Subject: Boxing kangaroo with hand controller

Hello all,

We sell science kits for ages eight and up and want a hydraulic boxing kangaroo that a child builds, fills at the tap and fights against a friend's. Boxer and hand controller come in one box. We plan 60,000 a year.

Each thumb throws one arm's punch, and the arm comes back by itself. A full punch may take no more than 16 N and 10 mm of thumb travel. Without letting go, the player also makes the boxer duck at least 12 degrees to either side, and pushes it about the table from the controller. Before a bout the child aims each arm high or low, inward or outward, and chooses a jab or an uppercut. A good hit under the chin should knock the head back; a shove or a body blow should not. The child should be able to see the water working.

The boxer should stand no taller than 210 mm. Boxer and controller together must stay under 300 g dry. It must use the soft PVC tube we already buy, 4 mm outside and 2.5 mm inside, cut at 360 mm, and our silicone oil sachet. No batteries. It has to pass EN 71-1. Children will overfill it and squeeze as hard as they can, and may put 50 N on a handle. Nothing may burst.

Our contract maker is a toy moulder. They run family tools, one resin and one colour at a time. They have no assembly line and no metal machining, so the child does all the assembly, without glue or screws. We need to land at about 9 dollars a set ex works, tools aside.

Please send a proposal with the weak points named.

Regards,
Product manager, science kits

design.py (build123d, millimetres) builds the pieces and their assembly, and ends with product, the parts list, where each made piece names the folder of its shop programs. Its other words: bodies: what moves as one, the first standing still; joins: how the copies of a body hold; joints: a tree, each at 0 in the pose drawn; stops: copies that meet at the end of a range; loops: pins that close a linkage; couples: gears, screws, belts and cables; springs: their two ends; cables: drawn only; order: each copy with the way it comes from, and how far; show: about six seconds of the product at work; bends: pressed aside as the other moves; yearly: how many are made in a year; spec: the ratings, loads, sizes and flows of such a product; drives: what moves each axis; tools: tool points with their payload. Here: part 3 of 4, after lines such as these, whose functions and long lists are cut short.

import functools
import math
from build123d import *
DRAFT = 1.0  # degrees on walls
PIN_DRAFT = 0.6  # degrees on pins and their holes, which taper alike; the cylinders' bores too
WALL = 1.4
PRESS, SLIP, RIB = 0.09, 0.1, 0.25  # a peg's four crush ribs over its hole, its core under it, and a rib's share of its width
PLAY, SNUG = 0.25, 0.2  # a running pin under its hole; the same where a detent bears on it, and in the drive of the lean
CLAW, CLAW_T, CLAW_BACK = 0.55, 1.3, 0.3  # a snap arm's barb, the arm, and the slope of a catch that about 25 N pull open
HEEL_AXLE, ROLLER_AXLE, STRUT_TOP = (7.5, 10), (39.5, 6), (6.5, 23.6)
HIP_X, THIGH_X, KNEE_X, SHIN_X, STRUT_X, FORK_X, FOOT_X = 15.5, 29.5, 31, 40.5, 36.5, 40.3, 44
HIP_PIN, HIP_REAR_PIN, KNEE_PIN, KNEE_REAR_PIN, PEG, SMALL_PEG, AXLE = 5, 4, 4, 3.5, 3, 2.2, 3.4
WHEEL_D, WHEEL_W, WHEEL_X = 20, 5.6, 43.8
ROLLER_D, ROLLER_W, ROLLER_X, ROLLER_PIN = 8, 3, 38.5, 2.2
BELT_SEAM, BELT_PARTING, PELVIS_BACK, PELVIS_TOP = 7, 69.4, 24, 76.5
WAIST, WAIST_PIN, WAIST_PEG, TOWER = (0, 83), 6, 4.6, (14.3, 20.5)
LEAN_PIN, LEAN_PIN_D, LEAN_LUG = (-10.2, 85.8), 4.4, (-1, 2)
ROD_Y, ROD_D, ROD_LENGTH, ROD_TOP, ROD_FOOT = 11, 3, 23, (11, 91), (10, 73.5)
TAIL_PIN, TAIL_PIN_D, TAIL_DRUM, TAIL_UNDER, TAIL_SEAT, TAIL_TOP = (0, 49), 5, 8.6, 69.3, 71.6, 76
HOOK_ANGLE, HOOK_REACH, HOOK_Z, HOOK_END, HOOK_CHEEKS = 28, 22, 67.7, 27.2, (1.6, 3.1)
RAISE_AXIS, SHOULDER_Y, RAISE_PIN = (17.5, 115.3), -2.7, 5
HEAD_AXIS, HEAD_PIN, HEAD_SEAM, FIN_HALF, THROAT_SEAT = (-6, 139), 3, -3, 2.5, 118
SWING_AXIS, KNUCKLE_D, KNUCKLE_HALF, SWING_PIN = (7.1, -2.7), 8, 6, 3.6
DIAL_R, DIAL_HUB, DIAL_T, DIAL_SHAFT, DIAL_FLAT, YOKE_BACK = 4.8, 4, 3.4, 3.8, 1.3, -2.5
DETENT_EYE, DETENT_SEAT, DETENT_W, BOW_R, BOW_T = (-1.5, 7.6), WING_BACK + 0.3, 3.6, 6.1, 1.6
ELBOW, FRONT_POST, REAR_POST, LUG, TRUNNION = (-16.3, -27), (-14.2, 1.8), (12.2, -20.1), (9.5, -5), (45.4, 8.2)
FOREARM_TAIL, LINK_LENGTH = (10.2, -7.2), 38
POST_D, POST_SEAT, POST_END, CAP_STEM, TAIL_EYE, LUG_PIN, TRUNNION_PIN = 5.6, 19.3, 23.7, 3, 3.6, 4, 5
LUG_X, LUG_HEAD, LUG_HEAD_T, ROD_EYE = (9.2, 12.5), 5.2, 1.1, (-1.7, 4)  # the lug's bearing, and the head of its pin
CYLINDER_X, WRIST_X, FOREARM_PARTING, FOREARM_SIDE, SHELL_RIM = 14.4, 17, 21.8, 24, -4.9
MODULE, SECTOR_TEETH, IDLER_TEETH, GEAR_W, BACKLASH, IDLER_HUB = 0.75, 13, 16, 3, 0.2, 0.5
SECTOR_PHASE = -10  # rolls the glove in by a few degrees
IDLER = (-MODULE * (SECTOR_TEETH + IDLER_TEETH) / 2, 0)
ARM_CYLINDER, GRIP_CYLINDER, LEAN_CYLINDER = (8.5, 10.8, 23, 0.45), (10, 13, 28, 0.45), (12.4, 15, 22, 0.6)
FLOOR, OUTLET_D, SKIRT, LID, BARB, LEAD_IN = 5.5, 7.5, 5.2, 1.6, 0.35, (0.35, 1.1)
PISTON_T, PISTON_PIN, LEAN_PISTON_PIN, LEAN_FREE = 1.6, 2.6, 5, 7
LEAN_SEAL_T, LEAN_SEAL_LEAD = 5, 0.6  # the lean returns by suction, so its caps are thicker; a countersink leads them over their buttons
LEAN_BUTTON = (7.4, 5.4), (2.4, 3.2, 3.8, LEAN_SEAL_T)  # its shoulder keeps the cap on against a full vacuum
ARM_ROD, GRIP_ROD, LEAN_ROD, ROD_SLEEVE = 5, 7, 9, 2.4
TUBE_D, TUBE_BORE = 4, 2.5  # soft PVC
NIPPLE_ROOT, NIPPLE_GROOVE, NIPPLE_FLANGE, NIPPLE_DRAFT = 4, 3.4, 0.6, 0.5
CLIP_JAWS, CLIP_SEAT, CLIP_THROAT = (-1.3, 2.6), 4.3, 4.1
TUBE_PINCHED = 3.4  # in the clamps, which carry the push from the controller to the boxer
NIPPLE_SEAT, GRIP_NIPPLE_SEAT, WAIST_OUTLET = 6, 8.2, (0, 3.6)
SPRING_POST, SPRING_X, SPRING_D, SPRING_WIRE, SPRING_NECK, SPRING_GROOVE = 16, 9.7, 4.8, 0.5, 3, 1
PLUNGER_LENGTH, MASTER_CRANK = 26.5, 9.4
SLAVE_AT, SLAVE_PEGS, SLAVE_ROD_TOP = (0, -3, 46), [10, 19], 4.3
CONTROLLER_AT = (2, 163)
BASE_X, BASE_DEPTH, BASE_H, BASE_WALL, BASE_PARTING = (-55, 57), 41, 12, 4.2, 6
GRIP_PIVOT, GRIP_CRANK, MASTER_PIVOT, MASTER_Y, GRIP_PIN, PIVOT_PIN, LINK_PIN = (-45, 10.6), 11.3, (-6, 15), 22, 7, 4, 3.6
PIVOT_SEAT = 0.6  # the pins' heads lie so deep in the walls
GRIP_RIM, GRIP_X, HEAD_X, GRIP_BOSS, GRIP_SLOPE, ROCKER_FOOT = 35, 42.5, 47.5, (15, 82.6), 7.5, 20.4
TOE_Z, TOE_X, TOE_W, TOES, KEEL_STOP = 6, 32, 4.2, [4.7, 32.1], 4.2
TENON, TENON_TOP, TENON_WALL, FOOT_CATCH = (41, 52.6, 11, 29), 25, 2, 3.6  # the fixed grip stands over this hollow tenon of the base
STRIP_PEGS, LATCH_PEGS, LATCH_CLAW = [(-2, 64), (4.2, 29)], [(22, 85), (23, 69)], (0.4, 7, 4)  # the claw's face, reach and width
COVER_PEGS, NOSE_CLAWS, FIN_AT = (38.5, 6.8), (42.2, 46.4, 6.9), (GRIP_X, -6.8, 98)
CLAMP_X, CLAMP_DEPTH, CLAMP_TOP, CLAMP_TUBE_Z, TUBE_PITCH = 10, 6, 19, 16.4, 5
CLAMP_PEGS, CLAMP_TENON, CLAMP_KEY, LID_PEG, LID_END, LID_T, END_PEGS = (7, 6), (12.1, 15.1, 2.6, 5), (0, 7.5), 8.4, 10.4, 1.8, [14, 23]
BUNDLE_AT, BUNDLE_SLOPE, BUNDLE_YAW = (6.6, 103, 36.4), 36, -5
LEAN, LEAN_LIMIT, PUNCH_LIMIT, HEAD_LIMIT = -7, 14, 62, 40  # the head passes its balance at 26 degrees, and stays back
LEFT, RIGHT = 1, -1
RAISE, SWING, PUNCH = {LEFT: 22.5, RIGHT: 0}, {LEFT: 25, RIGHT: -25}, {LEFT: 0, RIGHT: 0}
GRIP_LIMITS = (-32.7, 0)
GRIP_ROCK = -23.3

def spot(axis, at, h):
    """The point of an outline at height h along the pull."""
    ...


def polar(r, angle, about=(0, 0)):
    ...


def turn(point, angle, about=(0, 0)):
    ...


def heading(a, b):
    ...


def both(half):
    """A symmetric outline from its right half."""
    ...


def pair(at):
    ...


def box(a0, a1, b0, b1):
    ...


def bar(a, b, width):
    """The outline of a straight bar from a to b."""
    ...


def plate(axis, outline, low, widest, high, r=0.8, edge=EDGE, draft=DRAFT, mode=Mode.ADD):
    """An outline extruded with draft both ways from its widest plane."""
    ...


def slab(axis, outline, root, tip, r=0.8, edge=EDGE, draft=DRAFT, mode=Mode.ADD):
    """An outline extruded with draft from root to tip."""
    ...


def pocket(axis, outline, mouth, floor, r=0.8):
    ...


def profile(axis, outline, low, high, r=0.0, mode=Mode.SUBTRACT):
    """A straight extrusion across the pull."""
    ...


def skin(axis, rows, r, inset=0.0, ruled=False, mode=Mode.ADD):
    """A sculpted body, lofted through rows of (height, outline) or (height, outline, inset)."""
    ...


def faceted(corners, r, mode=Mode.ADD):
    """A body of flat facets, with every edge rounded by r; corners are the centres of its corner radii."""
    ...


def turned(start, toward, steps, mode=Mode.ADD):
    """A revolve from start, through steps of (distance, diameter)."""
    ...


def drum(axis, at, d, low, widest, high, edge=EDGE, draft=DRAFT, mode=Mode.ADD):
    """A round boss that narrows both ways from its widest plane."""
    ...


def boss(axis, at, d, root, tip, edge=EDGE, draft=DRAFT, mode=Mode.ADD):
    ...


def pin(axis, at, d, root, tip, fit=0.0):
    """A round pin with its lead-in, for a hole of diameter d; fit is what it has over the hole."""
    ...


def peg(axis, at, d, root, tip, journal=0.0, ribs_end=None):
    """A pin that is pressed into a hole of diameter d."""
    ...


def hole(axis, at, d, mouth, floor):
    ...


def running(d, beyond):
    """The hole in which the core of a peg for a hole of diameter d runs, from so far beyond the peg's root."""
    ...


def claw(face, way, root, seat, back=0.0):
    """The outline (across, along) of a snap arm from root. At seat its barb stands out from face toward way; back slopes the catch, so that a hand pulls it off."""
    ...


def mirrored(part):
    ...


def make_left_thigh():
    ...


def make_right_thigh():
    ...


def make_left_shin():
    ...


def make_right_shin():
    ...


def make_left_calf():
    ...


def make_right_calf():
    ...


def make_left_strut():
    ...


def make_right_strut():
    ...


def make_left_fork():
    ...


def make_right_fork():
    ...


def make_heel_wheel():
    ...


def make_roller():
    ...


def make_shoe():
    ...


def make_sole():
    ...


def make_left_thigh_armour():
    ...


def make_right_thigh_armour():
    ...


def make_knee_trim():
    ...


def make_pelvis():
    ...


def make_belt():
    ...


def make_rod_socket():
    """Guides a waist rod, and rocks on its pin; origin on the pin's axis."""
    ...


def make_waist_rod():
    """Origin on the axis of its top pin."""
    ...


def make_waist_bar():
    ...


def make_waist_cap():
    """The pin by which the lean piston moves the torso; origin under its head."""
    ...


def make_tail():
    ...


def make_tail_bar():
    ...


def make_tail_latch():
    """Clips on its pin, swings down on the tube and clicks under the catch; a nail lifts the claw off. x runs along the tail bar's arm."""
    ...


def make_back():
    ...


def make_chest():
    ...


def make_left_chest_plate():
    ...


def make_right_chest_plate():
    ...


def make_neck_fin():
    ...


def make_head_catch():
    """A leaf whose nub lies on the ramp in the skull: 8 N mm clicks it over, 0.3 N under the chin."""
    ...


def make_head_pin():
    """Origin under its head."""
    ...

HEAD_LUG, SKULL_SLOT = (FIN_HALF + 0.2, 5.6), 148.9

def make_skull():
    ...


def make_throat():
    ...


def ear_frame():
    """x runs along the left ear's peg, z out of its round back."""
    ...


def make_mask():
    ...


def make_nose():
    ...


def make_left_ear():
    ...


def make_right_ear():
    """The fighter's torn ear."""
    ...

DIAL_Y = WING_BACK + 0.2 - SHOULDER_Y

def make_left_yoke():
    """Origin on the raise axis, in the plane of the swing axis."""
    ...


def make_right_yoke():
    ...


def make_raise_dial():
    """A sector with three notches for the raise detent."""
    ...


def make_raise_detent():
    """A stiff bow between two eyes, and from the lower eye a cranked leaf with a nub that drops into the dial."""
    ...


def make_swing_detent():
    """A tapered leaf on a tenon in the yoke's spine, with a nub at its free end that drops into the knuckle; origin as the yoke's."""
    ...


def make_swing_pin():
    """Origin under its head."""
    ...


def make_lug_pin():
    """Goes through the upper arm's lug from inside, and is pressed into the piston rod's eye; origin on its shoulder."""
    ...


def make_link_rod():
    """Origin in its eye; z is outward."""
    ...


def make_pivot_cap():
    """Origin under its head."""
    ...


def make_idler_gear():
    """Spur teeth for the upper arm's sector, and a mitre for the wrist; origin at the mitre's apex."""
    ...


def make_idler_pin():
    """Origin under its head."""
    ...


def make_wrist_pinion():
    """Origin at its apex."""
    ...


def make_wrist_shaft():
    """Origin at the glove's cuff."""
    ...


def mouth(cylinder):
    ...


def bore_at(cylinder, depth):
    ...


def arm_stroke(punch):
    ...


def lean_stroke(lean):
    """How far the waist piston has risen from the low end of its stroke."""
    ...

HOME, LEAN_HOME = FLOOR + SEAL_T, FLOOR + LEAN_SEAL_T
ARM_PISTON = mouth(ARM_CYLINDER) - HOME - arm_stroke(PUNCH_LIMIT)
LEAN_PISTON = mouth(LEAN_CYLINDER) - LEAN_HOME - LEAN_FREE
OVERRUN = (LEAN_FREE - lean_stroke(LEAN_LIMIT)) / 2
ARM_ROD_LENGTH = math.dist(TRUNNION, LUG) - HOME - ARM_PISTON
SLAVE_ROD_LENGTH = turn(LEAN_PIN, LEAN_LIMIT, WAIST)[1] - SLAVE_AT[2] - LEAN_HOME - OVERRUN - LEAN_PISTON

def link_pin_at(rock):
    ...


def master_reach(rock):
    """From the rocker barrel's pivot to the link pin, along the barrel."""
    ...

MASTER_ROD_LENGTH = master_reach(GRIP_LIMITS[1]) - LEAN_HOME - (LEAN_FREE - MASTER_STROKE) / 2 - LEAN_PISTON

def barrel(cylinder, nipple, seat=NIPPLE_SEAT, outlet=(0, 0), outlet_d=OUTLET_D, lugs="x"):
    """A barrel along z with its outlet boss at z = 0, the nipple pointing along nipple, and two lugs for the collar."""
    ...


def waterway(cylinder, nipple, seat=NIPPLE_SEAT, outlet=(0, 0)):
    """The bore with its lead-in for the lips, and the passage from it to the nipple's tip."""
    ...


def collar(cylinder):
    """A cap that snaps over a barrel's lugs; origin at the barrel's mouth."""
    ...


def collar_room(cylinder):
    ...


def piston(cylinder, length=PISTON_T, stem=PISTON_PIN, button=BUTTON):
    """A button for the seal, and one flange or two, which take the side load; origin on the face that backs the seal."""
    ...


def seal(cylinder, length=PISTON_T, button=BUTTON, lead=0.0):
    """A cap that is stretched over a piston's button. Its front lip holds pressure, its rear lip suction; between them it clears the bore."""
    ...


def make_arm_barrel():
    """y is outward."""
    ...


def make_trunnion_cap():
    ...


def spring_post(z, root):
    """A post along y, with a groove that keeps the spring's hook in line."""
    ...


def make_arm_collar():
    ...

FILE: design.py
def make_arm_piston_rod():
    """Origin on the piston's back. It runs full into its eye, and a gusset carries the spring's post."""
    end, (inner, outer) = ARM_ROD_LENGTH, ROD_EYE
    with BuildPart() as rod:
        turned((0, 0, 0), (0, 0, 1), [(0, ARM_ROD - 0.8), (0.3, ARM_ROD - PLAY), (end, ARM_ROD - PLAY)])
        profile("x", [(inner, end + 1), (inner, end - 4.6), (inner - 1, end - 6), (inner - 1, end + 1)], -3, 3)  # clears the lug
        drum("y", (0, end), 6.4, inner, 0, outer)
        plate("x", [(1, end - 5.2), (2.3, end - 5.2), (6.4, end - 1.6), (1, end - 1.6)], -1.2, 0, 1.2, r=0, edge=0)
        spring_post(end, 2)
        hole("y", (0, end), PEG, inner, inner + 4.8)
        hole("z", (0, 0), PISTON_PIN, 0, 6)
    return rod.part


def make_arm_piston():
    return piston(ARM_CYLINDER, ARM_PISTON)


def make_arm_seal():
    return seal(ARM_CYLINDER, ARM_PISTON)


SPRING_LENGTH = round(math.dist(TRUNNION, LUG) - SPRING_POST + SPRING_NECK + 2 * SPRING_WIRE, 2)  # over the hooks


def make_return_spring():
    hook = SPRING_D / 2
    with BuildPart() as spring:
        with BuildSketch(Plane.XY.offset(2 * hook - 0.5)):
            Circle(SPRING_D / 2)
            Circle(SPRING_D / 2 - SPRING_WIRE, mode=Mode.SUBTRACT)
        extrude(amount=SPRING_LENGTH - 4 * hook + 1)
        for z, way in ((hook, 1), (SPRING_LENGTH - hook, -1)):
            with BuildSketch(Plane.XZ) as eye:
                with Locations((0, z)):
                    Circle(SPRING_D / 2)
                    with Locations((0, way * 1.2)):
                        Rectangle(SPRING_D - 0.1, 2.4)
                    Circle(SPRING_D / 2 - SPRING_WIRE, mode=Mode.SUBTRACT)
            extrude(amount=SPRING_WIRE / 2, both=True)
    return spring.part


GRIP_PEG_X = 6.4


def make_grip_barrel():
    with BuildPart() as body:
        barrel(GRIP_CYLINDER, (0, -1, 0), GRIP_NIPPLE_SEAT)
        drum("x", (0, 0), 5.4, -GRIP_PEG_X + 2, 0, GRIP_PEG_X - 2, 0.2)
        for way in (1, -1):
            pin("x", (0, 0), 4, way * (GRIP_PEG_X - 2), way * (GRIP_X - GRIP_RIM - 0.2), -SLIP)
        waterway(GRIP_CYLINDER, (0, -1, 0), GRIP_NIPPLE_SEAT)
    return body.part


GRIP_GUIDE = box(-GRIP_ROD / 2, GRIP_ROD / 2, -GRIP_ROD / 2, GRIP_ROD / 2)
PAD_SLOT, PAD_SLOT_FLOOR = box(-2.4, 2.4, PLUNGER_LENGTH + 1.6, PLUNGER_LENGTH + 3), 4


def make_grip_collar():
    with BuildPart() as cap:
        collar(GRIP_CYLINDER)
        collar_room(GRIP_CYLINDER)
        profile("z", GRIP_GUIDE, 0, LID, r=0.6)
    return cap.part


def make_plunger():
    """A ribbed square rod with its thumb pad; origin on the piston's back."""
    half, end = (GRIP_ROD - PLAY) / 2, PLUNGER_LENGTH
    pad = [(-9.4, end), (9.4, end), (9.6, end + 5.6, 2), (0, end + 4.4, 14), (-9.6, end + 5.6, 2)]
    with BuildPart() as plunger:
        plate("x", box(-half, half, 0, end + 1), -half, 0, half, r=0, edge=0.7)
        plate("x", pad, -5.4, 0, 5.4, r=1.6, edge=1.2)
        for k in range(4):
            for way in (1, -1):
                pocket("x", box(-1.8, 1.8, 7.6 + 4.7 * k, 11.1 + 4.7 * k), way * half, way * 0.8, r=0.4)
        for way in (1, -1):
            pocket("y", PAD_SLOT, way * 10, way * PAD_SLOT_FLOOR, r=0)
        hole("z", (0, 0), PISTON_PIN, 0, 6)
    return plunger.part


def make_grip_piston():
    return piston(GRIP_CYLINDER)


def make_grip_seal():
    return seal(GRIP_CYLINDER)


def make_waist_barrel():
    with BuildPart() as body:
        barrel(LEAN_CYLINDER, (0, 1, 0), NIPPLE_SEAT, WAIST_OUTLET, 5.4, "y")
        plate("x", box(-7.9, 7.9, 2.3, FLOOR + 1.8), -7.9, 0, 7.9, r=0.6, edge=0.5)  # square foot
        for z in SLAVE_PEGS:
            boss("y", (0, z), 4.6, 6.4, BELT_SEAM - SLAVE_AT[1], 0)
            peg("y", (0, z), PEG, BELT_SEAM - SLAVE_AT[1], 16)
        waterway(LEAN_CYLINDER, (0, 1, 0), NIPPLE_SEAT, WAIST_OUTLET)
    return body.part


MASTER_BOSS = (BASE_WALL + 0.3 - MASTER_Y, BASE_DEPTH - BASE_WALL - 0.3 - MASTER_Y)


def make_rocker_barrel():
    """x runs to the back of the controller."""
    with BuildPart() as body:
        barrel(LEAN_CYLINDER, (0, -1, 0))
        drum("x", (0, 0), 6.9, MASTER_BOSS[0], 0, MASTER_BOSS[1])
        for end in MASTER_BOSS:
            hole("x", (0, 0), running(PIVOT_PIN, BASE_WALL + 0.3 - PIVOT_SEAT), end, math.copysign(3.4, end))
        waterway(LEAN_CYLINDER, (0, -1, 0))
    return body.part


def make_lean_collar():
    with BuildPart() as cap:
        collar(LEAN_CYLINDER)
        collar_room(LEAN_CYLINDER)
        hole("z", (0, 0), LEAN_ROD, 0, LID)
    return cap.part


def make_waist_piston_rod():
    """Origin on the piston's back; the slot lets the lean pin swing on its arc."""
    front, back = (y - SLAVE_AT[1] for y in LEAN_LUG)
    z, d, half = SLAVE_ROD_LENGTH, LEAN_ROD - PLAY, 4
    with BuildPart() as rod:
        turned((0, 0, 0), (0, 0, 1), [(0, d - 0.8), (0.4, d), (z + half - 0.2, d), (z + SLAVE_ROD_TOP, d - 1)])
        slab("y", [(-1, z - half), (-1, z + half), (-14.6, z + half, 3.4), (-14.6, z - half, 3.4)], front, back, r=0)
        slab("y", box(-4.6, -1, z - half, z + half), front, 0, r=0, edge=0)
        with BuildSketch(Plane.XZ):
            with Locations((-9.9, z)):
                SlotCenterToCenter(1.8, LEAN_PIN_D + PRESS / 2 + SNUG)
        extrude(amount=-back, mode=Mode.SUBTRACT)
        hole("z", (0, 0), LEAN_PISTON_PIN, 0, 5)
        hole("z", (0, 0), 5.8, z + SLAVE_ROD_TOP, 7)
    return rod.part


def make_rocker_piston_rod():
    """Cranked down to the link pin in the grip's foot; origin on the piston's back."""
    z, d, half = MASTER_ROD_LENGTH, LEAN_ROD - PLAY, 2
    with BuildPart() as rod:
        turned((0, 0, 0), (0, 0, 1), [(0, d - 0.8), (0.4, d), (z - 5, d), (z - 3.6, 4.4)])
        plate("x", [(-3, z - 7), (-2.6, z - 1), (MASTER_CRANK - 0.6, z + 2.8), (MASTER_CRANK + 0.8, z - 2.8), (3.4, z - 7)], -1.8, 0, 1.8)
        drum("x", (MASTER_CRANK, z), 6.6, -half, 0, half)
        hole("x", (MASTER_CRANK, z), running(LINK_PIN, LINK_PIN_SEAT - MASTER_Y - half), half, -half - 0.2)
        hole("z", (0, 0), LEAN_PISTON_PIN, 0, z - 6)
    return rod.part


def make_lean_piston():
    return piston(LEAN_CYLINDER, LEAN_PISTON, LEAN_PISTON_PIN, LEAN_BUTTON)


def make_lean_seal():
    return seal(LEAN_CYLINDER, LEAN_PISTON, LEAN_BUTTON, LEAN_SEAL_LEAD)


def make_tube_clip():
    """Slides across a nipple. One jaw grips its groove; the other clicks over the soft tube's end, and squeezes its wall by a quarter.

    z runs along the nipple from the groove.
    """
    outline, (low, high) = [(-3.4, -4.4, 1), (10.4, -4.4, 3.8), (10.4, 4.4, 3.8), (-3.4, 4.4, 1)], CLIP_JAWS
    with BuildPart() as clip:
        plate("z", outline, low, 0, high)
        for start, end, seat, gap in ((low, 0, NIPPLE_GROOVE - PRESS / 2, NIPPLE_GROOVE - PRESS), (0, high, CLIP_SEAT, CLIP_THROAT)):
            drum("z", (0, 0), seat, start, start, end, 0, 0, Mode.SUBTRACT)
            profile("z", [(0, -gap / 2), (0, gap / 2), (-1.8, gap / 2), (-3.5, seat / 2 + 0.6), (-3.5, -seat / 2 - 0.6), (-1.8, -gap / 2)], start, end)
        pocket("z", [(3.8, -2.9), (8.9, -2.9, 2.2), (8.9, 2.9, 2.2), (3.8, 2.9)], high, 0.6, r=0.4)
    return clip.part


def make_bundle_clip():
    """Keeps the three tubes side by side; they run along z."""
    with BuildPart() as clip:
        plate("z", box(-8.5, 8.5, -3.4, 1.6), -4, 0, 4, r=1)
        for way in (1, -1):
            plate("z", [(way * x, y) for x, y in box(7.6, 9.6, -2.8, 0.4)], -2, 0, 2, r=0.8)
        for k in (-1, 0, 1):
            for way in (1, -1):
                hole("z", (k * TUBE_PITCH, 0), TUBE_D + 0.1, way * 4, 0)
    return clip.part


# ---------------------------------------------------------------- controller


FOOT_HALF = 5.6
FOOT_FLANK = [(FOOT_HALF, GRIP_PIVOT[1] - FOOT_HALF), (6.4, ROCKER_FOOT + 1)]  # the outer side of the rocking grip's foot, from its pivot
FRONT_PLATE, END_PLATE, PLATE_Z, BOLT_Z = (27.5, 45), (12, 32), (1.6, 10.6), (3.3, 8.9)
FOOT_CLAWS, FOOT_CLAW_X = [(TENON[2] - 0.05, 1), (TENON[3] + 0.05, -1)], (GRIP_RIM, GRIP_RIM + 4.4)
TRUSS, TRUSS_FLOOR = [[(-34, 8.8), (-34, 2.6), (-26, 2.6)], [(-31.4, 9.6), (-23.4, 3.4), (-19.4, 3.4), (-19.4, 9.6)], box(-17.6, -8, 2.6, 9.6)], 2.4

def make_base():
    (left_end, right_end), depth, (near, far, front, back) = BASE_X[::-1], BASE_DEPTH, TENON
    plan = [(right_end, 0), (46.6, 0), (left_end, 8), (left_end, depth - 5), (52, depth), (right_end, depth)]
    wall_top = [(-56, 12.6), (-53.2, 12.6), (-51, 18.4, 5), (-40, 18.4, 6), (-35, BASE_H), (-20, BASE_H), (-13, 19), (-3, 19.6), (1, BASE_H), (58, BASE_H), (58, -1), (-56, -1)]
    between = BASE_WALL - 0.2, depth - BASE_WALL + 0.2
    with BuildPart() as base:
        plate("z", plan, 0, BASE_PARTING, 21, r=1.4, edge=0.6)
        profile("y", wall_top, -2, depth + 2, r=1.5, mode=Mode.INTERSECT)
        pocket("z", box(GRIP_PIVOT[0] - FOOT_HALF - 0.6, 25, *between), 22, 1.8, r=1)
        # stops of the rocking grip: one way its flank lies on the thick end wall and its keel on a rib, the other way its toes on a second rib
        low, high = (turn((GRIP_PIVOT[0] - x, z), -GRIP_LIMITS[0], GRIP_PIVOT) for x, z in FOOT_FLANK)
        ramp = profile("y", [low, high, (high[0], 22), (low[0], 22)], 0, depth, mode=Mode.PRIVATE)
        add(ramp & slab("z", box(right_end - 4, -45, between[0] + 0.1, between[1] - 0.1), 22, 8, 0, 0, mode=Mode.PRIVATE), mode=Mode.SUBTRACT)
        slab("z", box(right_end - 1, -45, between[0] + 0.12, between[1] - 0.12), 22, 12.6, 0, 0, mode=Mode.SUBTRACT)
        slab("z", box(-TOE_X - 3.2, -TOE_X, BASE_WALL - 1, depth - BASE_WALL + 1), 1.6, TOE_Z, 0, 0.2)
        keel_rib = GRIP_PIVOT[0] + KEEL_STOP
        slab("z", box(keel_rib - 0.03, keel_rib + 2.6, BASE_WALL - 1, depth - BASE_WALL + 1), 1.6, TOE_Z - 0.6, 0, 0.2)
        for k in (1, 2):
            slab("z", box(keel_rib + 2, -TOE_X - 2, k * depth / 3 - 0.9, k * depth / 3 + 0.9), 1.6, TOE_Z - 1, 0, 0)
        # the fixed grip's tenon, on two ribs that its claws catch under
        pocket("z", [(27.4, 2.4), (45.6, 2.4), (54.6, 9.2), (54.6, depth - 6), (51, depth - 2.4), (27.4, depth - 2.4)], 0, BASE_H - 2, r=1)
        for y in (front, back - TENON_WALL):
            slab("z", box(27, 55, y, y + TENON_WALL), BASE_H - 1.9, FOOT_CATCH, 0, 0, 0.6)
        slab("z", box(*TENON), BASE_H, TENON_TOP, r=1, edge=0.6, draft=PIN_DRAFT)
        for y in (front + 3, back - 3):  # crush ribs
            slab("z", box(near - PRESS, far + PRESS, y - 0.5, y + 0.5), BASE_H, TENON_TOP - 1, 0, 0, PIN_DRAFT)
        pocket("z", box(near + TENON_WALL, far - TENON_WALL, front + TENON_WALL + 0.1, back - TENON_WALL - 0.1), BASE_H - 2, TENON_TOP - TENON_WALL)
        for y, way in FOOT_CLAWS:
            profile("z", box(FOOT_CLAW_X[0] - 0.2, FOOT_CLAW_X[1] + 0.2, y + way * 0.05, y - way * (CLAW_T + CLAW + 0.2)), BASE_H - 2.1, BASE_H + 1)
        # mock cover plates with their bolts
        plate("z", box(*FRONT_PLATE, -1, 1), PLATE_Z[0], BASE_PARTING, PLATE_Z[1], r=0.6, edge=0.6)
        plate("z", box(left_end - 1, left_end + 0.8, *END_PLATE), PLATE_Z[0], BASE_PARTING, PLATE_Z[1], r=0.6, edge=0.6)
        for z in BOLT_Z:
            for x, y, inward in zip(FRONT_PLATE, END_PLATE, (1.8, -1.8)):
                boss("y", (x + inward, z), 1.7, -0.7, -1.15, 0.15)
                boss("x", (y + inward, z), 1.7, left_end + 0.5, left_end + 0.95, 0.2)
        for y in END_PEGS:
            peg("x", (y, BASE_PARTING), PEG, right_end, right_end - 3.2)
        for outline in TRUSS:
            pocket("y", outline, -0.2, TRUSS_FLOOR, r=0.4)
        pocket("z", box(GRIP_PIVOT[0] - 0.5, GRIP_PIVOT[0] + 0.5, -1, 0.7), 0, 2.4, r=0)  # notch under the pivot
        for at, d, seat in ((GRIP_PIVOT, GRIP_PIN, 12.6), (MASTER_PIVOT, PIVOT_PIN, 8)):
            for face, way in ((0, 1), (depth, -1)):
                hole("y", at, seat, face - way * 0.2, face + way * PIVOT_SEAT)
                hole("y", at, d, face + way * PIVOT_SEAT, face + way * (BASE_WALL + 0.5))
        for x, z in pair(CLAMP_PEGS):
            hole("y", (CLAMP_X + x, z), PEG, 0, BASE_WALL + 0.5)
    return base.part


def wall_pin(d, head, length, coring):
    """A pin that is pressed into a wall of the base, and is a journal beyond it; origin under its head."""
    with BuildPart() as pivot:
        boss("z", (0, 0), head, 0, 1.4)
        peg("z", (0, 0), d, 0, -length, ribs_end=BASE_WALL - PIVOT_SEAT - 0.2)
        hole("z", (0, 0), coring, 1.4, -2 * coring)
    return pivot.part


def make_pivot_pin():
    return wall_pin(PIVOT_PIN, 7, 11, 1.9)


def make_grip_pin():
    return wall_pin(GRIP_PIN, 9.6, 11, 3.4)


LINK_PIN_SEAT = 33.6


def make_link_pin():
    """Origin under its head."""
    with BuildPart() as link:
        boss("z", (0, 0), LINK_PIN + 1.4, 0, 1.4, 0.3)
        peg("z", (0, 0), LINK_PIN, 0, -17.6, ribs_end=9)
    return link.part


def on_grip(s, t=0.0):
    """A place on a grip, s along its cylinder from the outlet boss and t above it."""
    return polar(t, 90 - GRIP_SLOPE, polar(s, 180 - GRIP_SLOPE, GRIP_BOSS))


def along_grip(s0, s1, half):
    return [on_grip(s0, -half), on_grip(s1, -half), on_grip(s1, half), on_grip(s0, half)]


GRIP_R, GRIP_WALL, GRIP_TOP, GRIP_GROOVES = 3, 2, 74.6, [33.5, 60]
GRIP_FRONT = [(28, 2.7), (45.6, 3.6), (52.2, 8), (54.6, 15.4), (54.6, 17), (28, 17.6)]  # section, from the front edge
GRIP_HEEL, GRIP_NECK = [(6, 33), (24, 34.2), (37, 32), (54, 24.6)], [(40, 28.2), (80, 22.6)]  # z, back
GRIP_HEAD = [(-26, 79), (-26, 95.2), (-32, 96), (-32, 99), (-3, 95.4), (21, 92.6), (25.2, 86), (25.6, 73), (-9, 73), (-13, 76.4)]
NOSE_CATCH, SIGHT_HALF, LATCH_MIDDLE = GRIP_X + 0.4, 1.3, tuple(sum(at) / 2 for at in zip(*LATCH_PEGS))
LATCH_WINDOW = box(GRIP_RIM + LATCH_CLAW[1], GRIP_RIM + LATCH_CLAW[1] + 3.4, LATCH_MIDDLE[1] - 2.4, LATCH_MIDDLE[1] + 2.4)
LATCH_WINDOW_Y = (27, 21)


def on_latch(s, t):
    """A place on a grip, s down its latch from the middle and t behind it."""
    along = heading(*LATCH_PEGS)
    return polar(t, along + 90, polar(s, along, LATCH_MIDDLE))


def grip_front(z):
    return 4.8 - z / 5


@functools.cache
def grip_forms(inset):
    """The finger side, the heel and the neck of a grip."""
    palm = lambda rows, outer: [p for z, back in rows for p in ((28, grip_front(z) + 12, z), (outer, grip_front(z) + 13, z), (outer, back - 6, z), (outer - 4, back - 0.8, z), (28, back + 0.2, z))]
    fingers = [(x, y + grip_front(z), z) for x, y in GRIP_FRONT for z in (4, 82)]
    return [faceted(corners, GRIP_R - inset, Mode.PRIVATE) for corners in (fingers, palm(GRIP_HEEL, 53.4), palm(GRIP_NECK, 52.8))]


def grip_pockets(grown):
    """Rooms for the outlet and its clip, the barrel, the collar and the plunger."""
    outlet = [(1.6, 70), (2.4, 80), (8, 86), (11, 90.4), (19.6, 90), (22.8, 85), (23.2, 70)]
    coring = [(13, 74.8), (13, 89.8), (17.8, 89.6), (17.8, 81.4), (22.8, 81.4), (22.6, 74.8)]
    rooms = [(outlet, HEAD_X - 0.3), (coring, 53.2), (along_grip(3.6, 29, 7), 51), (along_grip(27.8, 35.6, 8.4), 50), (along_grip(34, 50, GRIP_ROD / 2 + 0.2), GRIP_X + GRIP_ROD / 2)]
    return [skin("x", [(GRIP_RIM - 1, outline), (floor + grown, outline, 0.22)], 0.8, -grown, True, Mode.PRIVATE) for outline, floor in rooms]


def grip_shell(foot):
    """A left-hand grip, open toward the middle of the controller, from the height foot upward."""
    between = lambda low, high: slab("x", box(-20, 45, low, high), GRIP_RIM, 62, 0, 0, mode=Mode.PRIVATE)
    column = [(10.6, 72), (11, 93.4), (20.8, 92.3), (24.9, 86), (25.3, 72)]
    (fingers, heel, neck), (under_fingers, under_heel, under_neck) = grip_forms(0), grip_forms(0.6)
    grooves = [slab("x", box(-20, grip_front(z) + 6.6, z + 0.7, z - 0.7), 60, 30, 0, 0, 0.6, Mode.PRIVATE) for z in GRIP_GROOVES]
    grooves += [slab("x", box(grip_front(z) + 8, grip_front(z) + 10.6, z + 0.7, z - 0.7), 60, 50, 0.5, 0, 0.6, Mode.PRIVATE) for z in GRIP_GROOVES]  # a dimple after each
    marks = [slab("x", bar(*ends, 1), 60, 50, 0, 0, 0.6, Mode.PRIVATE) for ends in (((14, 55), (15.2, 51)), ((14.6, 71), (23, 71)))]
    treads = [slab("x", bar((22, 22 + 5 * k), (40, 28 + 5 * k), 1.4), 60, 50, 0, 0, 0.6, Mode.PRIVATE) for k in range(4)]
    with BuildPart(mode=Mode.PRIVATE) as grip:
        add(fingers - [groove - under_fingers for groove in grooves])
        add(heel - [tread - under_heel for tread in treads])
        add(neck - [mark - under_neck for mark in marks])
        add(between(foot, GRIP_TOP), mode=Mode.INTERSECT)
        slab("x", GRIP_HEAD, GRIP_RIM, HEAD_X, r=1.2, edge=0.6)
        slab("x", column, HEAD_X - 1, 55.4, r=3, edge=2.4)
        slab("x", [(0, 73.2), (0, 78), (12, 76.6), (12, 73.2)], HEAD_X - 1, HEAD_X + 1, r=0.6)  # sill of the barrel's window
        slab("x", along_grip(38, 48.5, 8.8), GRIP_RIM, NOSE_CATCH, r=0.6, edge=0)
        nose = turned(*(spot("x", on_grip(s), GRIP_X + 1.2) for s in (0, 1)), [(41.1, 12.2), (47.4, 12), (48.1, 10.6), (48.2, 1)], Mode.PRIVATE)
        add(nose & slab("x", box(-40, 0, 70, 100), GRIP_X + 1.3, 60, 0, 0, mode=Mode.PRIVATE))
        slab("x", along_grip(38, 48.3, 6.2), GRIP_X, GRIP_X + 1.4, r=0, edge=0)
        slab("x", box(FIN_AT[1] - 2.4, FIN_AT[1] + 2.4, 94, FIN_AT[2]), GRIP_RIM, GRIP_X + 2.6, r=0.4, edge=0.3)
        for way in (1, -1):  # fork that keeps the sight square
            slab("x", box(FIN_AT[1] + way * (SIGHT_HALF + 0.05), FIN_AT[1] + way * 2.4, FIN_AT[2] - 1, FIN_AT[2] + 1.8), GRIP_X - 2.6, GRIP_X + 2.6, r=0, edge=0, draft=0.6)
        for s in (5, 9, 13):
            boss("x", on_grip(s, 10.6), 3, GRIP_RIM, HEAD_X - 0.8)  # finger ribs
        for room in grip_forms(GRIP_WALL):
            add(room & between(foot + GRIP_WALL, GRIP_TOP - 1.8), mode=Mode.SUBTRACT)
        for ends in (((21, foot + 1), (22, 38)), ((21.4, 37), (32, 41))):
            add(slab("x", bar(*ends, 1.6), 57, GRIP_RIM + 1, 0, 0, 0.6, Mode.PRIVATE) & under_heel)  # ribs in the heel
        add(grip_pockets(0), mode=Mode.SUBTRACT)
        boss("x", GRIP_BOSS, 7.2, 53.3, GRIP_X + GRIP_PEG_X - 2, 0)
        slab("x", [on_grip(s, t) for s, t in box(0.25 - OUTLET_D / 2, -5.4, -2.6, 2.6)], 53.3, GRIP_X - 3, r=0, edge=0, draft=0.6)  # takes the thumb's push behind the barrel
        hole("x", GRIP_BOSS, 4, GRIP_X + GRIP_PEG_X - 2, 53.1)
        for y, z in STRIP_PEGS:
            add(slab("x", box(y - 9, y + 2.8, z - 2.8, z + 2.8), 58, GRIP_RIM, 2.4, 0, mode=Mode.PRIVATE) & grip_forms(1)[0])
        boss("x", LATCH_PEGS[0], 5.2, 49, GRIP_RIM, 0)
        add(boss("x", LATCH_PEGS[1], 5.3, 56, GRIP_RIM, 0, mode=Mode.PRIVATE) & grip_forms(1)[2])
        for at in STRIP_PEGS + LATCH_PEGS:
            hole("x", at, 2.6, GRIP_RIM, 52.6 if at == LATCH_PEGS[0] else 46)
        for way in (1, -1):
            hole("x", on_grip(COVER_PEGS[0], way * COVER_PEGS[1]), SMALL_PEG, HEAD_X, 38)
            first, last, face = NOSE_CLAWS
            way_through = box(first - 0.15, last + 0.15, way * (face - 0.05), way * (face + CLAW_T + CLAW + 0.1))
            plate("x", [on_grip(*at) for at in way_through], GRIP_RIM - 1, NOSE_CATCH, HEAD_X + 1, 0, 0, -0.6, Mode.SUBTRACT)  # for the rod guide's claws
        slab("x", [on_latch(s, t) for s, t in box(-LATCH_CLAW[2] / 2 - 0.2, LATCH_CLAW[2] / 2 + 0.2, LATCH_CLAW[0] + 0.05, -2)], GRIP_RIM, HEAD_X - 1, 0, 0, 0.6, Mode.SUBTRACT)
        pocket("y", LATCH_WINDOW, *LATCH_WINDOW_Y, r=0.4)  # the latch's claw catches in it
        hole("z", FIN_AT, SMALL_PEG, FIN_AT[2], 93.8)
    return grip.part


TENON_ROOM = box(*(at + way * SLIP / 2 for at, way in zip(TENON, (-1, 1, -1, 1))))


def make_fixed_grip():
    """Its socket goes over the base's tenon, and two claws click under the deck's ribs."""
    near, far, front, back = TENON
    with BuildPart() as grip:
        add(grip_shell(BASE_H))
        socket = slab("x", box(front - GRIP_WALL, back + GRIP_WALL, BASE_H + 1, TENON_TOP + 0.3 + GRIP_WALL), 58, near - GRIP_WALL, edge=0, mode=Mode.PRIVATE)
        add([socket & form for form in grip_forms(1)[:2]])
        slab("z", TENON_ROOM, BASE_H, TENON_TOP + 0.3, 1, 0, PIN_DRAFT, Mode.SUBTRACT)
        for y, way in FOOT_CLAWS:
            slab("x", claw(y, way, BASE_H + 1, FOOT_CATCH - 0.1), *FOOT_CLAW_X, r=0, edge=0, draft=0.6)
    return grip.part


ROCKER_AXIS = (-GRIP_PIVOT[0], GRIP_PIVOT[1])
ROCKER_LINK = (ROCKER_AXIS[0], ROCKER_AXIS[1] + GRIP_CRANK)
ROCKER_Y = (BASE_WALL + 0.3, BASE_DEPTH - BASE_WALL - 0.3)


def make_rocking_grip():
    (x, z), (heel, flank) = ROCKER_AXIS, FOOT_FLANK
    with BuildPart() as grip:
        add(grip_shell(ROCKER_FOOT))
        profile("y", [(GRIP_RIM - 1, ROCKER_FOOT + 0.42), (x + 0.3, ROCKER_FOOT + 0.2), (x + 0.3, 0), (GRIP_RIM - 1, 0)], -10, 50)  # draft for the core
        foot = profile("y", [(x - flank[0], flank[1]), (x - heel[0], heel[1], 5), (x + heel[0], heel[1], 5), (x + flank[0], flank[1])], 0, BASE_DEPTH, mode=Mode.PRIVATE)
        root, tip = (turn((x - KEEL_STOP, z - below), -GRIP_LIMITS[0], ROCKER_AXIS) for below in (3.4, 7))
        foot += profile("y", [root, tip, (tip[0] + 0.9, tip[1] + 0.1), (x + 3.6, z - 4)], 0, BASE_DEPTH, mode=Mode.PRIVATE)  # keel
        add(foot & plate("x", box(*ROCKER_Y, 0, 30), x - 8, x, x + 8, 0, 0, mode=Mode.PRIVATE))
        for y in TOES:
            skin("x", [(x - 3.4, box(y, y + TOE_W, TOE_Z - 0.06, 17.4)), (TOE_X + 0.2, box(y + 0.15, y + TOE_W - 0.15, TOE_Z + 0.03, TOE_Z + 3.4))], 0, ruled=True)
        crank = slab("x", box(MASTER_Y - 7, 38, ROCKER_FOOT + 1, ROCKER_LINK[1] + 4), 58, x - 4, edge=0, mode=Mode.PRIVATE)
        crank += slab("x", box(MASTER_Y - 5.6, MASTER_Y + 5.6, ROCKER_FOOT + 2, 28.8), 58, x + 4.2, edge=0, mode=Mode.PRIVATE)  # behind the window in the heel
        add([crank & form for form in grip_forms(1)[:2]])
        pocket("x", box(MASTER_Y - 2.5, MASTER_Y + 2.5, 14.6, 33), GRIP_RIM - 1, x + 4.2, r=0.6)  # for the cranked piston rod
        pocket("x", box(MASTER_Y - 7.6, MASTER_Y + 7.6, 18.4, 34), GRIP_RIM - 1, x - 4.2, r=0.6)
        for coring in (box(10.2, 17, 16, 19), box(14.2, 19.6, 7.6, 13.2), box(21.4, 26.8, 7.6, 13.2), box(26.4, 31, 15.8, 17.6)):
            pocket("x", coring, x - 7, x + 3.4)
        pocket("x", box(MASTER_Y - 4, MASTER_Y + 4, ROCKER_FOOT - 1, 27), 60, x + 6.4, r=0.6)  # window in the heel
        for end, way in zip(ROCKER_Y, (1, -1)):
            hole("y", ROCKER_AXIS, running(GRIP_PIN, ROCKER_Y[0] - PIVOT_SEAT), end, end + way * 8)
        hole("y", ROCKER_LINK, LINK_PIN + 2.4, 39, LINK_PIN_SEAT)  # with room for the gate's mark on the pin's head
        hole("y", ROCKER_LINK, LINK_PIN, LINK_PIN_SEAT, 15.8)
    return mirrored(grip.part)


def make_grip_cover():
    """Shuts the collar in from outside; origin and axes as the grip barrel's, x outward."""
    seat = HEAD_X - GRIP_X
    outline = box(-9.6, 9.6, 20.4, 41)
    with BuildPart() as cover:
        slab("x", outline, seat, seat + 5.6, r=2, edge=1.8)
        slab("x", box(-4.4, 4.4, 19.4, 23.6), seat + 3.6, seat + 6, r=0.8, edge=0.5)  # raised tab
        pocket("x", box(-7.8, 7.8, 17, 36), seat, seat + 3.6, r=1)
        pocket("x", box(-3, 3, 35.2, 36.4), seat + 5.6, seat + 4.4, r=0.3)
        for way in (1, -1):
            peg("x", (way * COVER_PEGS[1], COVER_PEGS[0]), SMALL_PEG, seat, seat - 5)
    return cover.part


def claw_window(way):
    """The room through which the mould reaches the barb of a rod guide's claw."""
    (first, last, face), seat = NOSE_CLAWS, GRIP_RIM - GRIP_X
    return slab("x", box(way * (face + 0.17), way * (face - 1.3), first - 0.15, last + 0.15), seat - 2.1, NOSE_CATCH - GRIP_X, 0, 0, 0.6, Mode.PRIVATE)


def make_rod_guide():
    """Closes the plunger's channel from inside, and clicks round the nose; origin and axes as the grip barrel's."""
    seat, (first, last, face) = GRIP_RIM - GRIP_X, NOSE_CLAWS
    with BuildPart() as guide:
        slab("x", box(-9.2, 9.2, 36.4, 47.6), seat, seat - 2, r=1.4)
        slab("x", box(-9, 9, 36.6, 39.4), seat - 1, seat - 3.2, r=1.3)
        slab("x", box(-3.4, 3.4, 36.6, 46.8), seat, -GRIP_ROD / 2, r=0.5, edge=0.3)
        pocket("x", box(-1.9, 1.9, 40.4, 45.2), seat - 2, -GRIP_ROD / 2 - WALL)
        for way in (1, -1):
            arm = claw(way * (face + 0.05), -way, seat - 0.5, NOSE_CATCH - GRIP_X, CLAW_BACK)
            add(profile("z", [(x, y) for y, x in arm], first, last, mode=Mode.PRIVATE) & slab("x", box(-10, 10, first, last), seat - 0.5, 4, 0, 0, 0.6, Mode.PRIVATE))
            add(claw_window(way), mode=Mode.SUBTRACT)
    return guide.part


def pad(pegs, beyond, width, high):
    """A rounded pad; origin on the first of its pegs, x toward the second, z outward."""
    outline = box(-beyond[0], math.dist(*pegs) + beyond[1], -width / 2, width / 2)
    skin("z", [(0, outline), (0.45 * high, outline, 0.25), (0.8 * high, outline, 1.1), (high, outline, 2.4)], 3.4)


def strip(foot):
    """The dark strip on a grip's rim; foot is how far it runs on below its lower peg."""
    span = math.dist(*STRIP_PEGS)
    pad(STRIP_PEGS, (10, foot), 9.4, 3.8)
    pocket("z", box(3, span - 3, -2.7, 2.7), 0, 2)
    for x in (0, span):
        peg("z", (x, 0), 2.6, 0, -5)


def make_grip_strip():
    with BuildPart() as short:
        strip(7)
    return short.part


def make_long_grip_strip():
    """On the fixed grip it runs down to the base, and ends in a toe."""
    end = math.dist(*STRIP_PEGS) + 16
    with BuildPart() as long:
        strip(16)
        slab("z", box(end - 11, end - 0.2, -4.4, 4.4), 0, 6.6, r=2.4, edge=1.4)
        pocket("z", box(end - 9, end - 2.2, -2.6, 2.6), 0, 4.6)
    return long.part


LATCH_SPAN = math.dist(*LATCH_PEGS)
LATCH_ARM = (LATCH_SPAN - LATCH_CLAW[2]) / 2, (LATCH_SPAN + LATCH_CLAW[2]) / 2


def make_grip_latch():
    """Slips on two pins and clicks into the grip's back; its flange keeps the barrel on its pin. y points to the back."""
    face, reach, _ = LATCH_CLAW
    with BuildPart() as latch:
        pad(LATCH_PEGS, (6.4, 6.4), 10, 4.4)
        slab("z", box(-2, LATCH_SPAN + 2, -8.4, -3), 0, 1.6, r=1.6)
        for x, way in ((0, 1), (LATCH_SPAN, -1)):
            pocket("z", box(x + way * 2.2, x + way * 5.2, -3, 3), 0, 2.6)
            pin("z", (x, 0), 2.6, 0, -5, -SLIP)
        profile("x", claw(face, 1, 0.5, -reach, CLAW_BACK), *LATCH_ARM, mode=Mode.ADD)
    return latch.part


def make_sight():
    """The fin on top of a grip; origin on its seat."""
    outline = both([(4.4, 12.4), (8, 0)])
    with BuildPart() as sight:
        plate("y", outline, -SIGHT_HALF, 0, SIGHT_HALF, r=1.4, edge=0.3)
        for way in (1, -1):
            pocket("y", both([(3.2, 10.9), (5.7, 2)]), way * SIGHT_HALF, way * 0.7)
        peg("z", (0, 0), SMALL_PEG, 0, -3.6)  # its hole leaves room for the gate's mark on its tip
    return sight.part


def make_clamp_block():
    """Holds the three tubes on the front of the base; origin on the floor under the middle of its back."""
    parting = -CLAMP_DEPTH / 2
    with BuildPart() as block:
        plate("y", box(-11, 11, 1, CLAMP_TOP), -CLAMP_DEPTH, parting, 0, edge=0)
        for side in (1, -1):
            across = lambda *sizes: [(side * x, z) for x, z in box(*sizes)]
            slab("y", across(10.5, 16.7, 1.1, 6.6), parting, 0, r=1.6, edge=0)
            profile("y", across(*CLAMP_TENON), parting, 0.5)
            hole("y", (side * 4.4, 13), 1.4, -CLAMP_DEPTH, 0.4 - CLAMP_DEPTH)  # dimple
        for at in pair(CLAMP_PEGS):
            peg("y", at, PEG, 0, 3.8)
        for x, _ in pair((LID_PEG, 0)):
            pin("z", (x, parting), 1.8, CLAMP_TOP, CLAMP_TOP + LID_T, -SLIP)
        for k in (-1, 0, 1):
            (left, right), floor = (k * TUBE_PITCH + way * (TUBE_D - SLIP) / 2 for way in (-1, 1)), CLAMP_TUBE_Z - TUBE_PINCHED / 2
            groove = [(left, 22), (left, floor, 1.7), (right, floor, 1.7), (right, 22)]
            plate("y", groove, -8, parting, 2, 0, 0, -DRAFT, Mode.SUBTRACT)
        pocket("y", [polar(6, 60 * k, CLAMP_KEY) for k in range(6)], -CLAMP_DEPTH, parting - 0.6)
        hole("y", CLAMP_KEY, PEG, parting - 0.6, -0.9)
    return block.part


def make_clamp_lid():
    """Origin under its middle."""
    with BuildPart() as lid:
        slab("z", box(-LID_END, LID_END, -2.9, 2.9), 0, LID_T, r=1, edge=0.2)
        for k in (-1, 0, 1):
            slab("z", box(k * TUBE_PITCH - 1.6, k * TUBE_PITCH + 1.6, -2.4, 2.4), 0, CLAMP_TUBE_Z + TUBE_PINCHED / 2 - CLAMP_TOP, r=0.4, edge=0.2)
        for at in pair((LID_PEG, 0)):
            hole("z", at, 1.8, 0, 2)
    return lid.part


@functools.cache
def make_left_clamp_latch():
    """Its head stands on two leaves: it clicks over the lid, and a thumb pushes it aside. Origin as the block's."""
    (inner, outer, low, high), seat, under, barb = CLAMP_TENON, -CLAMP_DEPTH / 2, CLAMP_TOP + LID_T + 0.05, LID_END - CLAW - 0.2
    head = [(11.6, 15.4), (15.8, 15.4), (15.8, 24.4, 2.6), (barb + 1.6, 24.4, 1), (barb, under + 0.6), (barb, under), (11.6, under)]
    with BuildPart() as latch:
        slab("y", box(11.5, 15.7, 1.6, 17), seat, -7, r=1.2, edge=0.3)
        plate("y", head, -7.4, seat, -1.1, r=0, edge=0.25)
        slab("y", box(inner - PRESS / 2, outer + PRESS / 2, low, high), seat, -0.1, r=0, edge=0.3, draft=0)
        plate("y", box(12.8, 14.4, 5.8, 18.4), -8, seat, 0, 0.7, 0, -DRAFT, Mode.SUBTRACT)  # between the leaves
    return latch.part


def make_right_clamp_latch():
    return mirrored(make_left_clamp_latch())


def make_clamp_key():
    """Origin under its head."""
    with BuildPart() as key:
        slab("z", [polar(4.2, 60 * k) for k in range(6)], 0, 2.8, r=0.6)
        slab("z", [(-2.6, -1.2), (4.6, -0.7), (4.6, 0.7), (-2.6, 1.2)], 2.4, 5, r=0.5, edge=0.2)
        peg("z", (0, 0), PEG, 0, -2.6)
    return key.part


def make_end_clip():
    """Origin between its holes."""
    half = (END_PEGS[1] - END_PEGS[0]) / 2
    with BuildPart() as clip:
        slab("z", box(-half - 4.4, half + 4.4, -3.8, 3.8), 0, 2.8, r=3.4, edge=0.6)
        for at in pair((half, 0)):
            hole("z", at, PEG, 0, 3)
    return clip.part


# ---------------------------------------------------------------- where the moving parts stand


def meet(a, ra, b, rb):
    """The lower of the two points at ra from a and rb from b."""
    d = math.dist(a, b)
    spread = math.degrees(math.acos((ra**2 + d**2 - rb**2) / (2 * ra * d)))
    return min((polar(ra, heading(a, b) + way * spread, a) for way in (1, -1)), key=lambda p: p[1])


def link_post(side):
    """The left rod stands on its own upper arm's post (uppercut), the right one on the bracket's (jab).

    Each arm has both posts: to change its punch, the cap is pulled and the rod hung on the other one.
    """
    return turn(FRONT_POST, -PUNCH[side]) if side == LEFT else REAR_POST


def rod_eye(side):
    return meet(turn(ELBOW, -PUNCH[side]), math.hypot(*FOREARM_TAIL), link_post(side), LINK_LENGTH)


def elbow_angle(side):
    """How far the forearm is raised against the upper arm."""
    angle = heading((0, 0), FOREARM_TAIL) - heading(turn(ELBOW, -PUNCH[side]), rod_eye(side)) - PUNCH[side]
    return (angle + 180) % 360 - 180


def twist(side):
    return TWIST_RATIO * (elbow_angle(side) + SECTOR_PHASE)


TWIST_RATIO = SECTOR_TEETH / IDLER_TEETH
PUNCH_RATIO = (bore_at(ARM_CYLINDER, 15.5) / bore_at(GRIP_CYLINDER, 7)) ** 2
TORSO = Pos(0, 0, WAIST[1]) * Rot(0, LEAN, 0) * Pos(0, 0, -WAIST[1])
CONTROLLER = Pos(*CONTROLLER_AT)
CLAMP = CONTROLLER * Pos(CLAMP_X, 0, 0)
SLAVE = Pos(SLAVE_AT)
SLAVE_PISTON = SLAVE * Pos(0, 0, LEAN_HOME + OVERRUN + lean_stroke(LEAN))
LINK_AT, MASTER_REACH = link_pin_at(GRIP_ROCK), master_reach(GRIP_ROCK)
MASTER_SLOPE = 180 - heading(MASTER_PIVOT, LINK_AT) + math.degrees(math.atan2(MASTER_CRANK, MASTER_REACH))
MASTER = CONTROLLER * Plane(spot("y", MASTER_PIVOT, MASTER_Y), x_dir=(0, 1, 0), z_dir=spot("y", polar(1, 180 - MASTER_SLOPE), 0)).location
MASTER_PISTON = MASTER * Pos(0, 0, MASTER_REACH - MASTER_ROD_LENGTH - LEAN_PISTON)
BUNDLE = Pos(BUNDLE_AT) * Rot(0, 0, BUNDLE_YAW) * Rot(90 - BUNDLE_SLOPE, 0, 0)
SIDES = (LEFT, RIGHT)


def outward(side, x, at):
    """A place on an axis across the boxer, with z pointing outward."""
    return Pos(side * x, *at) * Rot(0, side * 90, 0)


def either(side):
    """Turns a piece that is symmetric about its xz plane round for the right side."""
    return Rot(0, 0, 90 - side * 90)


def yoke_at(side):
    return TORSO * Pos(side * RAISE_AXIS[0], SHOULDER_Y, RAISE_AXIS[1]) * Rot(0, -side * RAISE[side], 0)


def dial_at(side, angle):
    return TORSO * Pos(side * RAISE_AXIS[0], SHOULDER_Y + DIAL_Y + DIAL_T / 2, RAISE_AXIS[1]) * Rot(0, -side * angle, 0) * either(side) * Rot(90, 0, 0)


def shoulder_at(side):
    return yoke_at(side) * Pos(side * SWING_AXIS[0], 0, SWING_AXIS[1]) * Rot(0, 0, -side * SWING[side])


def upper_arm_at(side):
    return shoulder_at(side) * Rot(-PUNCH[side], 0, 0)


def forearm_at(side):
    return upper_arm_at(side) * Pos(0, *ELBOW) * Rot(-elbow_angle(side), 0, 0)


def idler_at(side):
    return forearm_at(side) * Pos(side * WRIST_X, *IDLER) * Rot(-twist(side), 0, 0) * Rot(0, side * 90, 0)


def wrist_at(side, y):
    return forearm_at(side) * Pos(side * WRIST_X, y, 0) * Rot(0, side * twist(side), 0)


def link_at(side):
    along = spot("x", polar(1, heading(link_post(side), rod_eye(side))), 0)
    return shoulder_at(side) * Plane((side * (POST_SEAT + POST_END) / 2, *link_post(side)), x_dir=along, z_dir=(side, 0, 0)).location


def arm_barrel_at(side):
    along = spot("x", polar(1, heading(TRUNNION, turn(LUG, -PUNCH[side]))), 0)
    return shoulder_at(side) * Plane((side * CYLINDER_X, *TRUNNION), x_dir=Vector(side, 0, 0).cross(along), z_dir=along).location


def arm_piston_at(side):
    return arm_barrel_at(side) * Pos(0, 0, HOME + arm_stroke(PUNCH[side]))


def spring_at(side):
    return arm_barrel_at(side) * Pos(0, SPRING_X, SPRING_POST - SPRING_NECK / 2 - SPRING_WIRE)


def grip_at(side):
    x, z = GRIP_PIVOT
    return CONTROLLER if side == LEFT else CONTROLLER * Pos(x, 0, z) * Rot(0, GRIP_ROCK, 0) * Pos(-x, 0, -z)


def grip_barrel_at(side):
    return grip_at(side) * Pos(side * GRIP_X, *GRIP_BOSS) * Rot(90 - GRIP_SLOPE, 0, 0)


def grip_piston_at(side):
    return grip_barrel_at(side) * Pos(0, 0, mouth(GRIP_CYLINDER) - PISTON_T - PUNCH_RATIO * arm_stroke(PUNCH[side]))


def pins_at(pivot):
    return [CONTROLLER * Pos(spot("y", pivot, y)) * Rot(way * 90, 0, 0) for y, way in ((PIVOT_SEAT, 1), (BASE_DEPTH - PIVOT_SEAT, -1))]


def pad_at(side, pegs):
    return grip_at(side) * Plane((side * GRIP_RIM, *pegs[0]), x_dir=spot("x", polar(1, heading(*pegs)), 0), z_dir=(-side, 0, 0)).location


def nipple_at(frame, nipple, tail, seat=NIPPLE_SEAT):
    """The shoulder of a nipple: z runs along it, x along its clip."""
    return frame * Plane(Vector(nipple) * seat, x_dir=tail, z_dir=nipple).location


ARM_NIPPLES = [nipple_at(arm_barrel_at(s), (0, 0, -1), tail) for s, tail in ((LEFT, (0.5, -0.866, 0)), (RIGHT, (-0.87, 0.5, 0)))]
GRIP_NIPPLES = [nipple_at(grip_barrel_at(s), (0, -1, 0), (0, 0, 1), GRIP_NIPPLE_SEAT) for s in SIDES]
LEAN_NIPPLES = [nipple_at(SLAVE * Pos(*WAIST_OUTLET), (0, 1, 0), (0, 0, -1)), nipple_at(MASTER, (0, -1, 0), (0, 0, -1))]


def rod_tilt(side):
    top = turn((side * ROD_TOP[0], ROD_TOP[1]), -LEAN, WAIST)
    return top, Rot(0, 90 - heading((side * ROD_FOOT[0], ROD_FOOT[1]), top), 0)


def right_ear_at():
    frame = Plane(ear_frame())
    flip = lambda v: Vector(-v.X, v.Y, v.Z)
    return Plane(flip(frame.origin), x_dir=-flip(frame.x_dir), z_dir=flip(frame.z_dir)).location


if __name__ == "__main__":
    trim, shoe, sole, wheel, roller = make_knee_trim(), make_shoe(), make_sole(), make_heel_wheel(), make_roller()
    socket, waist_rod, tail_latch = make_rod_socket(), make_waist_rod(), make_tail_latch()
    dial, raise_detent, swing_detent, swing_pin = make_raise_dial(), make_raise_detent(), make_swing_detent(), make_swing_pin()
    link, cap, idler, idler_pin, pinion, wrist_shaft = make_link_rod(), make_pivot_cap(), make_idler_gear(), make_idler_pin(), make_wrist_pinion(), make_wrist_shaft()
    arm_barrel, arm_collar, arm_rod, arm_piston, arm_seal = make_arm_barrel(), make_arm_collar(), make_arm_piston_rod(), make_arm_piston(), make_arm_seal()
    trunnion_cap, lug_pin, spring, clip = make_trunnion_cap(), make_lug_pin(), make_return_spring(), make_tube_clip()
    grip_barrel, grip_collar, plunger, grip_piston, grip_seal = make_grip_barrel(), make_grip_collar(), make_plunger(), make_grip_piston(), make_grip_seal()
    lean_collar, lean_piston, lean_seal = make_lean_collar(), make_lean_piston(), make_lean_seal()
    cover, guide, grip_latch, sight, grip_pin, pivot_pin = make_grip_cover(), make_rod_guide(), make_grip_latch(), make_sight(), make_grip_pin(), make_pivot_pin()

    # Of two copies, the first is the left one.
    assembly = Compound(children=[
        Pos() * make_pelvis(),  # Pelvis-1
        Pos() * make_belt(),  # Belt-1
        Pos() * make_tail(),  # Tail-1
        Pos() * make_tail_bar(),  # Tail bar-1
        *[Pos(*TAIL_PIN) * Rot(0, 0, 90 - s * (90 - HOOK_ANGLE)) * tail_latch for s in SIDES],  # Tail latch
        Pos() * make_left_thigh(),  # Left thigh-1
        Pos() * make_right_thigh(),  # Right thigh-1
        Pos() * make_left_shin(),  # Left shin-1

        Pos() * make_right_shin(),  # Right shin-1
        Pos() * make_left_calf(),  # Left calf-1
        Pos() * make_right_calf(),  # Right calf-1
        Pos() * make_left_strut(),  # Left strut-1
        Pos() * make_right_strut(),  # Right strut-1
        Pos() * make_left_fork(),  # Left fork-1
        Pos() * make_right_fork(),  # Right fork-1
        Pos() * make_left_thigh_armour(),  # Left thigh armour-1
        Pos() * make_right_thigh_armour(),  # Right thigh armour-1
        *[Pos(s * KNEE_X, 0, 0) * trim for s in SIDES],  # Knee trim
        *[Pos(s * FOOT_X, 0, 0) * shoe for s in SIDES],  # Shoe
        *[Pos(s * FOOT_X, 0, 0) * sole for s in SIDES],  # Sole
        *[outward(s, WHEEL_X, HEEL_AXLE) * wheel for s in SIDES],  # Heel wheel
        *[outward(s, ROLLER_X, ROLLER_AXLE) * roller for s in SIDES],  # Roller
        *[Pos(s * ROD_FOOT[0], ROD_Y, ROD_FOOT[1]) * rod_tilt(s)[1] * socket for s in SIDES],  # Rod socket
        *[Pos(spot("y", rod_tilt(s)[0], ROD_Y)) * rod_tilt(s)[1] * waist_rod for s in SIDES],  # Waist rod
        SLAVE * make_waist_barrel(),  # Waist barrel-1
        MASTER * make_rocker_barrel(),  # Rocker barrel-1
        SLAVE * Pos(0, 0, mouth(LEAN_CYLINDER)) * Rot(0, 0, 90) * lean_collar,  # Lean collar-1
        MASTER * Pos(0, 0, mouth(LEAN_CYLINDER)) * lean_collar,  # Lean collar-2
        *[at * lean_piston for at in (SLAVE_PISTON, MASTER_PISTON)],  # Lean piston
        *[at * lean_seal for at in (SLAVE_PISTON, MASTER_PISTON)],  # Lean seal
        SLAVE_PISTON * Pos(0, 0, LEAN_PISTON) * make_waist_piston_rod(),  # Waist piston rod-1
        MASTER_PISTON * Pos(0, 0, LEAN_PISTON) * make_rocker_piston_rod(),  # Rocker piston rod-1
        TORSO * make_back(),  # Back-1
        TORSO * make_chest(),  # Chest-1
        TORSO * make_left_chest_plate(),  # Left chest plate-1
        TORSO * make_right_chest_plate(),  # Right chest plate-1
        TORSO * make_waist_bar(),  # Waist bar-1
        TORSO * Pos(spot("y", LEAN_PIN, LEAN_LUG[0] - 0.2)) * Rot(90, 0, 0) * Rot(0, 0, 45) * make_waist_cap(),  # Waist cap-1
        TORSO * make_neck_fin(),  # Neck fin-1
        TORSO * make_head_catch(),  # Head catch-1
        TORSO * make_skull(),  # Skull-1
        TORSO * outward(LEFT, HEAD_LUG[1], HEAD_AXIS) * make_head_pin(),  # Head pin-1
        TORSO * make_throat(),  # Throat-1
        TORSO * make_mask(),  # Mask-1
        TORSO * make_nose(),  # Nose-1
        TORSO * ear_frame() * make_left_ear(),  # Left ear-1
        TORSO * right_ear_at() * make_right_ear(),  # Right ear-1
        yoke_at(LEFT) * make_left_yoke(),  # Left yoke-1
        yoke_at(RIGHT) * make_right_yoke(),  # Right yoke-1
        *[dial_at(s, RAISE[s]) * dial for s in SIDES],  # Raise dial
        *[Pos(0, DETENT_SEAT + DETENT_W / 2 - (SHOULDER_Y + DIAL_Y + DIAL_T / 2), 0) * dial_at(s, 0) * raise_detent for s in SIDES],  # Raise detent
        *[yoke_at(s) * either(s) * swing_detent for s in SIDES],  # Swing detent
